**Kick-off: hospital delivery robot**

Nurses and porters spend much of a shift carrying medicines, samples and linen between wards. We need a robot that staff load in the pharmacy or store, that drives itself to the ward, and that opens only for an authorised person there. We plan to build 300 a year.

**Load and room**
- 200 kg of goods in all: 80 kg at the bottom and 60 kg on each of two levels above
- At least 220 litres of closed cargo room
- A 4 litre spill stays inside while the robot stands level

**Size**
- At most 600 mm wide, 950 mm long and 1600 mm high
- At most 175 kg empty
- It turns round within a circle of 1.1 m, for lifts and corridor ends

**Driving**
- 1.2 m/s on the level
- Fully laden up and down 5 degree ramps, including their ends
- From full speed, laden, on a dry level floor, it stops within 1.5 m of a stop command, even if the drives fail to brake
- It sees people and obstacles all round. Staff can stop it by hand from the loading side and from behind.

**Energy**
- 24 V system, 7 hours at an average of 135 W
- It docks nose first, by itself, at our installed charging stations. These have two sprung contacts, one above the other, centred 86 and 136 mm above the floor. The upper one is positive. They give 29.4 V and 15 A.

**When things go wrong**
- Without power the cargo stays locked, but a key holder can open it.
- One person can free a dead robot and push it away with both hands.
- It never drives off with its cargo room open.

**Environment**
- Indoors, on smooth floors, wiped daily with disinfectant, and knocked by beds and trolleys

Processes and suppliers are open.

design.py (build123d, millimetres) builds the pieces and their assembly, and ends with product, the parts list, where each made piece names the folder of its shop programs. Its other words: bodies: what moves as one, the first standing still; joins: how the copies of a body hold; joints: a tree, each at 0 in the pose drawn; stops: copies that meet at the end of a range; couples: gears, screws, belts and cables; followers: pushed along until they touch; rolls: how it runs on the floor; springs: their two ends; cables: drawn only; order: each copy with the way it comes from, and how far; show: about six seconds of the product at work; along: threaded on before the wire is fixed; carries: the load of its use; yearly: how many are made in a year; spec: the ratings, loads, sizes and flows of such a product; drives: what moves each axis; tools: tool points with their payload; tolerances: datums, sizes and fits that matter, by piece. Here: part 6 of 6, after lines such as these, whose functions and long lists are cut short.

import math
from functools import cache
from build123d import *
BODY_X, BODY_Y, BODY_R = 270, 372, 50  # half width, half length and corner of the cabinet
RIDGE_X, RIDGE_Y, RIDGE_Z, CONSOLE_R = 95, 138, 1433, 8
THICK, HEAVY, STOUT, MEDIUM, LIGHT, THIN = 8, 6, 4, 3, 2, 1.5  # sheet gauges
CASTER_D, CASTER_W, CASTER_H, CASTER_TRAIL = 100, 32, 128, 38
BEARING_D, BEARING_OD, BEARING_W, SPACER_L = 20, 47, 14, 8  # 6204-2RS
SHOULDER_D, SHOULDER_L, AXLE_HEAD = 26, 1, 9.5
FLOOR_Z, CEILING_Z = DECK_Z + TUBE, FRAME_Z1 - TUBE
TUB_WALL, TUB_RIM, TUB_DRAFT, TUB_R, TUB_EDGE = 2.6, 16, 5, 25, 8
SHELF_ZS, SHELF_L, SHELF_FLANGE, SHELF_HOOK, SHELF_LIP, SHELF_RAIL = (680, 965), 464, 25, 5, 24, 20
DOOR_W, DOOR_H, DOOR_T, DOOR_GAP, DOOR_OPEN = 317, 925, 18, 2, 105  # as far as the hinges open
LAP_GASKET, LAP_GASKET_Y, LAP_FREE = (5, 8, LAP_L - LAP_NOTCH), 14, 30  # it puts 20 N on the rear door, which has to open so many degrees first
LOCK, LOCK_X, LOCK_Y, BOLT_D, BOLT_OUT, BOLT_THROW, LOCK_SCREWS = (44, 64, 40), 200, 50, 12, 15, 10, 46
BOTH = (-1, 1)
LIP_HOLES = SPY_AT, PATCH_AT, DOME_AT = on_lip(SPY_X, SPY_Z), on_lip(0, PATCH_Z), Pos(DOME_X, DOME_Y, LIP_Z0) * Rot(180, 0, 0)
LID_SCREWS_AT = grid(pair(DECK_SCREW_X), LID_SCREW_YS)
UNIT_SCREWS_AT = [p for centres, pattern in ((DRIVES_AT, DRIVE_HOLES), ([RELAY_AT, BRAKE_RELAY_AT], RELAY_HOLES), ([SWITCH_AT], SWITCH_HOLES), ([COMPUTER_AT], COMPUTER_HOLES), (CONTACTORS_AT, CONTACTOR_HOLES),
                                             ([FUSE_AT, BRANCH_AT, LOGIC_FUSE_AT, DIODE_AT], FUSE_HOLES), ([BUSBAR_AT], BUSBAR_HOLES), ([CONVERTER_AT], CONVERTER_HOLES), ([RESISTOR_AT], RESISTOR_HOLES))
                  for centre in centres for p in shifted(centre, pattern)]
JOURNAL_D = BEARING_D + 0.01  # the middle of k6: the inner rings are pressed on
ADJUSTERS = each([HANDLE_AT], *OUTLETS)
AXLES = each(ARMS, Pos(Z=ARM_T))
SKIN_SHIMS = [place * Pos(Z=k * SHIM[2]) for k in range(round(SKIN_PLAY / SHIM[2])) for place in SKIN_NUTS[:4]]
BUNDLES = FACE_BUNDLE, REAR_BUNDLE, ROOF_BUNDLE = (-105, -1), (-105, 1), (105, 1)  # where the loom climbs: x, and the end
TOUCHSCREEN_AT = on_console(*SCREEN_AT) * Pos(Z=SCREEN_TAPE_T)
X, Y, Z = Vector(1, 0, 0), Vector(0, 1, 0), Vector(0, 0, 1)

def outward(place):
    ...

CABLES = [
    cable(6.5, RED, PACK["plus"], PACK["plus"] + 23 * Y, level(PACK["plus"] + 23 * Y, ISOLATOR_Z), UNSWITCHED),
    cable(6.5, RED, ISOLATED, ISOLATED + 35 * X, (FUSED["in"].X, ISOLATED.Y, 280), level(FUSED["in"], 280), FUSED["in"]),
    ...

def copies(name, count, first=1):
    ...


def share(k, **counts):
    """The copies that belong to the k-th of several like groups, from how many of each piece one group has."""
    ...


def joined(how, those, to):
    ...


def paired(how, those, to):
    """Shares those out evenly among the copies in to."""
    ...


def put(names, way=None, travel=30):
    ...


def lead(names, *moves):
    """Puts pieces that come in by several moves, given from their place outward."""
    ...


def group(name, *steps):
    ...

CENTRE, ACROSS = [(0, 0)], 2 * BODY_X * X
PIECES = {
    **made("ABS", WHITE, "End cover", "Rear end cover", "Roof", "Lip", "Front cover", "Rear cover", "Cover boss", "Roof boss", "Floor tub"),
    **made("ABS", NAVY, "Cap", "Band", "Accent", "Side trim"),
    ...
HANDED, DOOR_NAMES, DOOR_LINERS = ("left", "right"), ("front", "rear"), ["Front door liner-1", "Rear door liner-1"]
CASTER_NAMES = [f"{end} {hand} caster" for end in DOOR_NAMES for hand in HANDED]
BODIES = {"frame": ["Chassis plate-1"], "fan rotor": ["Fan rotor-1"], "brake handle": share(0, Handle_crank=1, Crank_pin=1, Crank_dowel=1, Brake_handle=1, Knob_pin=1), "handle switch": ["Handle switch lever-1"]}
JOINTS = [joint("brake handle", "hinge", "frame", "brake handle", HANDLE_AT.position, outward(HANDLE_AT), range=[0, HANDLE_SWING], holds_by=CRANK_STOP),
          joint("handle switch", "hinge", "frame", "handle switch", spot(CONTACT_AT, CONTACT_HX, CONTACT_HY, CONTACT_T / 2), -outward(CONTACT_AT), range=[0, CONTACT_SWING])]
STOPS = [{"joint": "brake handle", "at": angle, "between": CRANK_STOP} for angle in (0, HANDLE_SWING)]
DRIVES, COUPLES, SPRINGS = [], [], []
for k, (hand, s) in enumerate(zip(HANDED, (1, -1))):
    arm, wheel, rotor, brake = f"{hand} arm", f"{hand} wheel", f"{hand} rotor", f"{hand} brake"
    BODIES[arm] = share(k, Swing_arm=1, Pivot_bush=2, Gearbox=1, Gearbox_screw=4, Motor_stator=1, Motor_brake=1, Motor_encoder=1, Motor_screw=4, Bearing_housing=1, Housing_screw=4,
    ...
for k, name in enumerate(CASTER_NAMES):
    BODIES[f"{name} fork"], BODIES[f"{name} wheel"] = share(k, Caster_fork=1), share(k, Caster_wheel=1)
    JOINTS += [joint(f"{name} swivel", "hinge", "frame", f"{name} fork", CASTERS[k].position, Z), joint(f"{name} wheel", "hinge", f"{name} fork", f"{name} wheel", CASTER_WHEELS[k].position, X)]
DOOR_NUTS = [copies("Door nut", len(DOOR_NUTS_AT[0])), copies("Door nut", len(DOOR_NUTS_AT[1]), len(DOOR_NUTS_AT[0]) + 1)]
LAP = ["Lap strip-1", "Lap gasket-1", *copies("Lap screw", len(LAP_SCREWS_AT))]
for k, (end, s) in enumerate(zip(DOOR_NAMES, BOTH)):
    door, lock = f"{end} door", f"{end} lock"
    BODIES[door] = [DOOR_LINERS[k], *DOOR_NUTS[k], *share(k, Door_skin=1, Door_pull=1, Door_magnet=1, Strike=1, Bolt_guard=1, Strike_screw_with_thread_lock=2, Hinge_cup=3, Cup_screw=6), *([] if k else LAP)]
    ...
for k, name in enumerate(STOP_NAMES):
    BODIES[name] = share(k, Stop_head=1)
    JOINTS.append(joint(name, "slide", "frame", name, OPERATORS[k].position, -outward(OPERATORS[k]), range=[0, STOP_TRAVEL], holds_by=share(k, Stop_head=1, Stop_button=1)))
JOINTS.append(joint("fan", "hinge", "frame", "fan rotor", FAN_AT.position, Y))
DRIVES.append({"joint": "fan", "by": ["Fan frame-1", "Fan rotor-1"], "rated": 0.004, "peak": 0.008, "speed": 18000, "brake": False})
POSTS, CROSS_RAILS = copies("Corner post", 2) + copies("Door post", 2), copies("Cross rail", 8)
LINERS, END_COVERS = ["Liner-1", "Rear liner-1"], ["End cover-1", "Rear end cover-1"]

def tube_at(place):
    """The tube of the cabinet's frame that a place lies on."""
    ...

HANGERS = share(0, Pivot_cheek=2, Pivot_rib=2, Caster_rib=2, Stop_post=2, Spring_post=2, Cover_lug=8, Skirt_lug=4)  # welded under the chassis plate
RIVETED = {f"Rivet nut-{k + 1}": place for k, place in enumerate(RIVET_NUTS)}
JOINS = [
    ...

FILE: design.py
    *[[rail, post, "weld"] for k in range(2) for rail in share(k, Long_rail=2) for post in POSTS[2 * k:2 * k + 2]],
    *[[bearer, rail, "weld"] for bearer in copies("Floor bearer", 2) for rail in CROSS_RAILS[::4]],
    *[join for k, liner in enumerate(LINERS) for join in joined("weld", copies("Shelf rail", 4)[k::2], liner)],  # a row of spot welds
    *joined("weld", copies("Long rail", 2), "Back post-1"),
    ["Floor tub-1", "Cargo floor-1", "rests"], ["Tub seal-1", "Floor tub-1", "glue"], ["Lid gasket-1", "Bay lid-1", "glue"], ["Lap gasket-1", "Lap strip-1", "glue"],
    *[[f"Shelf-{k + 1}", rail, "rests"] for k in range(2) for rail in share(k, Shelf_rail=2)],
    *paired("press", copies("Riser nut", 6), copies("Riser", 2)),
    *[join for nuts, liner in zip(DOOR_NUTS, DOOR_LINERS) for join in joined("press", nuts, liner)],
    *joined("press", copies("Tray nut", len(UNIT_SCREWS_AT)), "Electronics tray-1"),
    *joined("press", copies("Fan nut", 4), "Bulkhead-2"), *joined("press", copies("Panel nut", 4), "Spine-2"),
    *joined("press", copies("Cradle nut", 2), "Battery cradle-1"),
    *[[nut, tube_at(place), "crimp"] for nut, place in RIVETED.items()],  # a rivet nut is set by pulling its neck into a collar
    *[[f"Cable tie-{2 * k + n}", f"Cross rail-{3 + 2 * s + n}", "glue"] for k, (x, s) in enumerate(BUNDLES) for n in (1, 2)],
    *paired("press", copies("Board standoff", 12), ["Electronics tray-1", "Electronics tray-1", "Ceiling-1"]),
    *paired("press", copies("Insert", 16), copies("Cover boss", 12) + copies("Roof boss", 4)),  # the knurled inserts are melted in
    *joined("press", copies("Insert", 2, 17), "Charging block-1"),  # melted in too
    *joined("press", copies("Dowel", 2) + copies("Bracket dowel", 4), "Deck-1"),
    *joined("press", ["Crank dowel-1", "Knob pin-1"], "Handle crank-1"), ["Knob pin-1", "Brake handle-1", "press"],
    *paired("press", copies("Pivot bush", 4), copies("Swing arm", 2)),
    *paired("press", copies("Bearing inner ring", 4), copies("Axle", 2)),
    *paired("clamp", copies("Gearbox input", 2), copies("Motor rotor", 2)),
    *paired("clamp", copies("Hinge plate", 6), copies("Hinge arm", 6)),  # a sprung clip in the arm holds it on its plate
    *paired("snap", copies("Port grommet", 4), copies("Bulkhead", 2)), ["Inlet grommet-1", "Bulkhead-1", "snap"],
    *joined("snap", copies("Slot grommet", 2), "Chassis plate-1"), *paired("snap", copies("Rib grommet", 4), copies("Caster rib", 2) + copies("Pivot rib", 2)),
    *paired("overmould", copies("Tyre", 2), copies("Wheel hub", 2)),
    *paired("glue", copies("Stop pad", 2) + copies("Rebound pad", 2), copies("Stop post", 2) + copies("Rebound washer", 2)),
    *joined("glue", copies("End light bar", 2) + copies("Side light bar", 2), "Chassis plate-1"),
    *joined("glue", ["Patch antenna-1", "Button camera-1", "Microphone-1"], "Lip-1"),
    *paired("glue", copies("Ultrasonic sensor", 4), ["Front cover-1", "Rear cover-1"]),
    *[join for those in (copies("Ultrasonic sensor", 4, 5), copies("Side trim", 2)) for join in paired("glue", those, copies("Side cover", 2))],
    *[join for those in (copies("Cover boss", 12), copies("Band", 2), copies("Accent", 4)) for join in paired("glue", those, END_COVERS)],
    *joined("glue", ["End cover-1", "Face window-1"], "Face mask-1"),
    *joined("glue", ["Roof-1", *copies("Roof boss", 4)], "Cap-1"),
    *joined("glue", ["Screen tape-1", "Card reader-1", "Button camera-2"], "Roof-1"), ["Touchscreen-1", "Screen tape-1", "glue"],
    *paired("glue", copies("Skin pad", 2), copies("Corner post", 2)),
    *paired("glue", copies("Door gasket", 2), copies("Long rail", 2, 3)),
    *paired("glue", DOOR_LINERS, copies("Door skin", 2)),
    *paired("glue", copies("Door magnet", 2), DOOR_LINERS),
    *joined("glue", copies("Door contact", 2), "Ceiling-1"),
    *paired("glue", copies("Door pull", 2), copies("Door skin", 2)),
]


def drive_steps(k, out):
    one = lambda name, n=1: copies(name, n, k * n + 1)
    hand, rings = HANDED[k], list(zip(one("Bearing outer ring", 2), one("Bearing inner ring", 2)))
    return [group(f"{hand} hub unit", put(one("Bearing housing")), put(list(rings[0]), out, 50), put(one("Outer spacer"), out, 40), put(one("Inner spacer", 2)[0], out, 40), put(list(rings[1]), out, 30),
                  put(one("Bore circlip"), out, 15), put(one("Axle"), -out, 80)),
            group(f"{hand} wheel", put(one("Wheel hub")), put(one("Tyre"), out, 45)),
            group(f"{hand} drive", put(one("Swing arm")), put(one("Pivot bush", 2)[0], out, 25), put(one("Pivot bush", 2)[1], -out, 25),
                  put(share(k, Gearbox=1, Gearbox_output=1, Gearbox_input=1), -out, 40), put(one("Gearbox screw", 4), out, 55),
                  put(share(k, Motor_stator=1, Motor_rotor=1, Motor_brake=1, Brake_lever=1, Motor_encoder=1), -Y, 40), put(one("Motor screw", 4), -Y, 25), put(one("Collar screw"), -out, 45),
                  put(one("Coupling hub"), out, 45), put(one("Coupling disc"), out, 30),
                  put(f"@{hand} hub unit", out, 40), put(one("Housing screw", 4), out, 25), put(one("Inner spacer", 2)[1], out, 40), put(one("Wheel key"), outward(AXLES[k] * Rot(0, 90, 0)), 10),
                  put(f"@{hand} wheel", out, 45), put(one("Wheel washer"), out, 15), put(one("Wheel screw with thread lock"), out, 25)),
            put(one("Stop pad"), -Z), put(one("Suspension spring"), -Z, 90), put(f"@{hand} drive", -Z, 130), put(one("Pivot pin"), out, 60), put(one("Pin circlip"), -out, 8),
            group(f"{hand} rebound stop", put(one("Rebound washer")), put(one("Rebound pad"), Z, 10), put(one("Rebound sleeve"), Z, 10)),  # the arm hangs lower until the screw has drawn the spring in
            put(f"@{hand} rebound stop", -Z, 70), put(one("Rebound screw with thread lock"), -Z, 90)]


def operator_steps(out, body, nut, contacts):
    return [put(body, out), put(nut, -out, 15), put(contacts, -out, 15)]


def chassis_cover_steps(k, name, cover, out, *trim):
    count, first = (4, 4 * k - 3) if trim else (2, 2 * k + 1)
    return [group(name, put(cover), put(share(k, Ultrasonic_sensor=2), -out, 15), *(put(piece, out, 10) for piece in trim)), put(f"@{name}", out, 90),
            put(copies("Lug washer", count, first), out, 10), put(copies("Lug screw", count, first), out, 15)]


def scanner_steps(k, out):
    """A scanner comes out upward, with only the end cover off."""
    name = f"{DOOR_NAMES[k]} scanner"
    return [group(name, put(f"Scanner bracket-{k + 1}"), put(f"Laser scanner-{k + 1}", -Z), put(share(k, Scanner_screw=3), Z, 15)), put(share(k, Bracket_shim=3), Z, 10),
            lead(f"@{name}", 55 * Z, 10.5 * out + 16 * Z, 16 * out.cross(-Z) + 55 * Z, 45 * Z, 60 * out), put(share(k, Bracket_screw=3), Z, 20)]


def liner_steps(k, inward):
    name = f"{DOOR_NAMES[k]} liner"
    return [group(name, put(LINERS[k]), put(copies("Shelf rail", 4)[k::2], inward)), lead(f"@{name}", 5 * X, 10 * inward, ACROSS), put(share(k, Liner_washer=4), inward, 10), put(share(k, Liner_screw=4), inward, 20)]


def end_cover_steps(k, out, *fittings):
    name, numbers = f"{DOOR_NAMES[k]} end cover", range(6 * k + 1, 6 * k + 7)
    bosses = [step for n in numbers for step in (put(f"Cover boss-{n}", -out, 15), put(f"Insert-{n}", -out, 15))]
    screws = [step for n in numbers for step in (group(f"cover screw {n}", put(f"Cover screw-{n}"), put(f"Cover washer-{n}", out, 40), put(f"Crush sleeve-{n}", out, 40)),
                                                 lead(f"@cover screw {n}", -45 * out, ACROSS if n % 3 else 40 * Z))]
    return [group(name, put(END_COVERS[k]), *bosses, put(share(k, Band=1, Accent=2), out, 40), *fittings), put(f"@{name}", out, 80), *screws]


def door_steps(k, *lap):
    name = f"{DOOR_NAMES[k]} door"
    return [group(f"{name} strike", put(f"Strike-{k + 1}"), put(f"Bolt guard-{k + 1}", -Z, 10)),
            group(name, put(DOOR_LINERS[k]), put(DOOR_NUTS[k], X, 10), put(share(k, Door_skin=1), X), put(share(k, Door_pull=1), X), put(f"@{name} strike", -X), put(share(k, Door_magnet=1), -X),
                  put(share(k, Strike_screw_with_thread_lock=2), -X, 15), *lap, *(put(share(3 * k + n, Hinge_cup=1, Hinge_arm=1), -X) for n in range(3)), put(share(k, Cup_screw=6), -X, 15)),
            {**lead(f"@{name}", 2 * (1 - 2 * k) * Y, 90 * X), "aside": {f"Lock bolt-{k + 1}": [0, 0, BOLT_THROW]}}]


# Both frames are powder coated as soon as they are welded, with threads and bores masked. Screws get a medium thread lock, but not next to ABS or PC
ORDER = [
    put("Chassis plate-1"),
    put(HANGERS, -Z), put(copies("Caster saddle", 4), -Z, 100),
    *[step for k, hand in enumerate(HANDED) for step in (group(f"{hand} riser", put(f"Riser-{k + 1}"), put(share(k, Riser_nut=3), -Z, 10)), put(f"@{hand} riser", Z))],
    put("Bulkhead-1", -Y), group("rear bulkhead", put("Bulkhead-2"), put(copies("Fan nut", 4), Y, 10)), put("@rear bulkhead", Y), put(copies("Slot grommet", 2), Z, 15),
    put([*share(0, Port_grommet=2), "Inlet grommet-1"], -Y, 10), put(share(1, Port_grommet=2), Y, 10), put(copies("Rib grommet", 4), X, 15),
    *drive_steps(0, X), *drive_steps(1, -X),
    *[put(share(k, Caster_plate=1, Caster_fork=1, Caster_wheel=1), -Z) for k in range(4)],
    *[lead([f"Caster screw-{n + 1}" for n in range(16) if n // 2 % 2 == half], -14 * Z, 10 * s * X, -CASTER_H * Z) for half, s in enumerate(BOTH)],
    group("cradle", put("Battery cradle-1"), put(copies("Cradle nut", 2), -Y, 10)), put("@cradle", -Z, 160), put(copies("Hanger screw", 4), -Z, 15),
    put("Battery-1", Y, 360), put(copies("Battery screw", 2), Y, 20),  # it is changed the same way, with the robot on its wheels and the rear cover off
    group("charging panel", put("Charging block-1"), put(copies("Insert", 2, 17), Y, 15), put(["Docking sensor-1", *copies("Charging bar", 2)], -Y), put(copies("Bar spring washer", 4), Y, 10), put(copies("Sensor screw", 2) + copies("Bar screw", 4), Y, 20),
          put("Nose bracket-1", Y), put(copies("Nose screw", 2), Y, 20), *(put(copies(name, 2), Y) for name in ("Terminal sleeve", "Ring lug", "Terminal spring washer", "Terminal screw"))),
    put("@charging panel", -Y, 60), put(copies("Hanger screw", 2, 5), -Z, 15),
    put(["Fan frame-1", "Fan rotor-1"], -Y), put(copies("Fan screw", 4), -Y, 40),
    put(copies("Tray standoff", 6) + copies("Lip standoff", 6) + copies("End light bar", 2) + copies("Side light bar", 2), Z),
    group("electronics", put("Electronics tray-1"), put(copies("Board standoff", 8) + copies("Tray nut", len(UNIT_SCREWS_AT)), -Z, 15),
          put([*copies("Servo drive", 2), *copies("Contactor", 2), "Safety relay-1", "Brake relay-1", "Ethernet switch-1", "Computer-1", "Main fuse-1", "Branch fuses-1", "Logic fuse-1", "Charging diode-1", "Converter-1",
               "Precharge resistor-1", "Busbar-1", "Power board-1", "Controller board-1"], Z),
          put(copies("Unit screw with thread lock", len(UNIT_SCREWS_AT)) + copies("Board screw", 8), Z, 15)),
    put("@electronics", Z, 180), put(copies("Tray screw", 6), Z, 15),
    put("Diffuser-1", Z, 180),
    group("lip", put("Lip-1"), put(["Patch antenna-1", "Button camera-1"], outward(PATCH_AT)), put("Microphone-1", -Z)), put("@lip", Z, 130),
    put(copies("Lip washer", 6), Z, 10), put(copies("Lip screw", 6), Z, 20),
    group("isolator panel", put("Isolator bracket-1"), put("Isolator-1", Y, 50), put(copies("Nose screw", 2, 3), -Y, 20)),
    group("crank", put("Handle crank-1"), put("Crank dowel-1", -Y, 20), put("Crank pin-1", -Y, 15)),
    group("release", put("Handle body-1"), put("@crank", -Y, 45), put("Brake handle-1", Y, 15), put("Knob pin-1", X, 20),
          put(share(0, Handle_switch=1, Handle_switch_lever=1, Handle_switch_terminals=1), -Y, 15), put(copies("Switch screw", 2), -Y, 15), put(copies("Wire adjuster", 2), outward(ADJUSTERS[0]), 20)),
    group("release panel", put("Isolator bracket-2"), put("@release", -Y, 35), put(copies("Handle screw", 2), Y, 20)),
    group("deck", put("Deck-1"), put(copies("Dowel", 2) + copies("Bracket dowel", 4), Z, 25), put("@isolator panel", Y, 50), put("@release panel", Y, 70), put(copies("Isolator bracket screw", 4), Z, 15)),
    put("@deck", Z, 110), put(copies("Deck screw", 6), Z, 25),
    group("cabinet", put("Corner post-1"), put(share(0, Cross_rail=4), X), put("Door post-1", X), put(copies("Long rail", 4) + copies("Floor bearer", 2), Y), put("Back post-1", X), put("Corner post-2", Y), put("Door post-2", Y),
          put(share(1, Cross_rail=4), Y),
          *[put([nut for nut, place in RIVETED.items() if outward(place).dot(way) > 0.9], way, 15) for way in (X, Y, -Y, Z, -Z)],
          put(copies("Cable tie", 2), -Y, 10), put(copies("Cable tie", 4, 3), Y, 10),
          group("ceiling", put("Ceiling-1"), put(copies("Board standoff", 4, 9), -Z, 15)), lead("@ceiling", -20 * Z, ACROSS), put(copies("Ceiling screw", 4), -Z, 20),
          *liner_steps(0, Y), *liner_steps(1, -Y), put(copies("Liner washer", 8, 9), X, 10), put(copies("Liner screw", 8, 9), X, 20), put(copies("Ceiling screw", 4, 5), -Z, 20),
          put(copies("Skin pad", 2), -X, 10), put("Side skin-1", -X, 40), put(copies("Skin screw", 4, 5), -Z, 20), *(put(share(k, Skin_shim=4), X, 20) for k in range(len(SKIN_SHIMS) // 4)), put(copies("Skin screw", 4), Z, 20),
          *[step for k, (end, out, screen) in enumerate(zip(DOOR_NAMES, (-Y, Y), (["Face display-1", *copies("Eye", 2)], ["Loudspeaker-1"]))) for step in (
              group(f"{end} spine", put(f"Spine-{k + 1}"), *([put(copies("Panel nut", 4), -Y, 10)] if k else []), put(screen, out), put(f"Depth camera-{k + 1}", out), put(share(k, Display_screw=6), -out, 15)),
              put(f"@{end} spine", out), put(share(k, Spine_washer=6), out, 10), put(share(k, Spine_screw=6), out, 20))],
          group("operator panel", put("Operator panel-1"), *operator_steps(Y, share(1, Stop_button=1, Stop_head=1), "Stop nut-2", "Stop contacts-2"),
                *operator_steps(Y, "Key switch-1", "Key switch nut-1", "Key switch contacts-1"), put("Release cylinder-1", Y, 55), put("Release nut-1", -Y, 50)),
          put("@operator panel", Y), put(copies("Panel screw", 4), Y, 15),
          put(["Lock board-1", "Modem-1"], Z), put(copies("Board screw", 4, 9), Z, 15), put(copies("Lock screw", 2, 5), -Z, 15), put(copies("Door gasket", 2), X, 10)),
    put("@cabinet", Z, 60), put(copies("Cabinet screw", 6), Z, 45),
    *scanner_steps(0, -Y), *scanner_steps(1, Y),
    group("lid", put("Bay lid-1"), put("Lid gasket-1", -Z, 10)), lead("@lid", 40 * Z, ACROSS), lead(copies("Lid screw", len(LID_SCREWS_AT)), 40 * Z, ACROSS),
    put("Cargo floor-1", X, 2 * BODY_X), put(copies("Floor screw", 4), Z, 20),
    *end_cover_steps(0, -Y, put("Face mask-1", -Y), put("Face window-1", -Y)), *end_cover_steps(1, Y),
    *[put(share(k, Lock_case=1, Lock_bolt=1), Z) for k in range(2)], put(copies("Lock screw", 4) + copies("Door contact", 2), -Z, 20),
    group("roof", put("Cap-1"), put(copies("Roof boss", 4), -Z), put(copies("Insert", 4, 13), -Z, 15), put("Roof-1", Z, 40),
          put("Screen tape-1", outward(TOUCHSCREEN_AT), 10), put(["Touchscreen-1", "Card reader-1", "Button camera-2"], outward(TOUCHSCREEN_AT)),
          *operator_steps(Z, share(0, Stop_button=1, Stop_head=1), "Stop nut-1", "Stop contacts-1")),
    put("@roof", Z, 90), put(copies("Roof screw", 4), -Z, 15),
    group("tub", put("Floor tub-1"), put("Tub seal-1", Z, 10)), put("@tub", X, 2 * BODY_X), lead(copies("Shelf", 2), 2 * SHELF_HOOK * Z, ACROSS),
    *[step for k, inward in enumerate((Y, -Y)) for step in (lead(share(k, Hinge_plate=3), 20 * inward, 90 * X), lead(share(k, Hinge_screw=6), 20 * inward, 90 * X))],
    *door_steps(0, put(LAP[0], -X, 15), put(LAP[1], X, 10), put(LAP[2:], -X, 15)), *door_steps(1),
    *chassis_cover_steps(0, "front cover", "Front cover-1", -Y), *chassis_cover_steps(1, "rear cover", "Rear cover-1", Y),
    *[step for k, out in enumerate((X, -X)) for step in chassis_cover_steps(k + 2, f"{HANDED[k]} cover", f"Side cover-{k + 1}", out, f"Side trim-{k + 1}")],
]

PAYLOADS = {"Floor tub-1": (FLOOR_Z + MEDIUM + TUB_WALL, 80), "Shelf-1": (SHELF_ZS[0] + SHELF_FLANGE, 60), "Shelf-2": (SHELF_ZS[1] + SHELF_FLANGE, 60)}  # level, kg

product = {
    "name": "Hospital delivery robot",
    "yearly": 300,
    "pieces": PIECES,
    "bodies": BODIES,
    "joins": JOINS,
    "joints": JOINTS,
    "stops": STOPS,
    "couples": COUPLES,
    "followers": [{"joint": "handle switch", "between": ["Handle switch lever-1", "Handle crank-1"], "toward": -1}],
    "springs": SPRINGS,
    "drives": DRIVES,
    "rolls": {"along": [0, -1, 0], "wheels": [[f"{hand} wheel", f"Tyre-{k + 1}"] for k, hand in enumerate(HANDED)] + [[f"{name} wheel", f"Caster wheel-{k + 1}"] for k, name in enumerate(CASTER_NAMES)]},
    "tools": [{"on": copy, "at": [0, 0, z], "payload_kg": kg} for copy, (z, kg) in PAYLOADS.items()],
    "carries": [{"on": [copy], "newtons": round(9.81 * kg)} for copy, (z, kg) in PAYLOADS.items()],
    "tolerances": {"Axle": {"general": "ISO 2768-mK", "datums": [[SHOULDER_D / 2 - 1, 0, 0], [0, JOURNAL_D / 2, BEARING_W]], "features": [{"at": [0, JOURNAL_D / 2, BEARING_W], "size": "js6", "ra": 0.8}]}},
    "cables": CABLES,
    "order": ORDER,
    "show": [{"move": {"roll": 1200, "fan": 3600}, "light": True, "seconds": 2},
             {"move": {f"{end} lock": BOLT_THROW for end in DOOR_NAMES}, "seconds": 0.3},
             {"move": {"rear door": LAP_FREE}, "seconds": 0.3},
             {"move": {f"{end} door": DOOR_OPEN for end in DOOR_NAMES}, "seconds": 1.1},
             {"move": {"front door": 0, "rear door": LAP_FREE}, "seconds": 1},
             {"move": {"rear door": 0}, "seconds": 0.3},
             {"move": {f"{end} lock": 0 for end in DOOR_NAMES}, "seconds": 0.3},
             {"move": {"roll": 1050, **{f"{name} swivel": 180 for name in CASTER_NAMES}}, "seconds": 0.4},
             {"move": {"roll": 0}, "seconds": 1.6}],
    "spec": {"size": [2 * BODY_X, None, RIDGE_Z], "grams": 145000, "volts": 24, "watts": 135, "run_hours": 7},
}
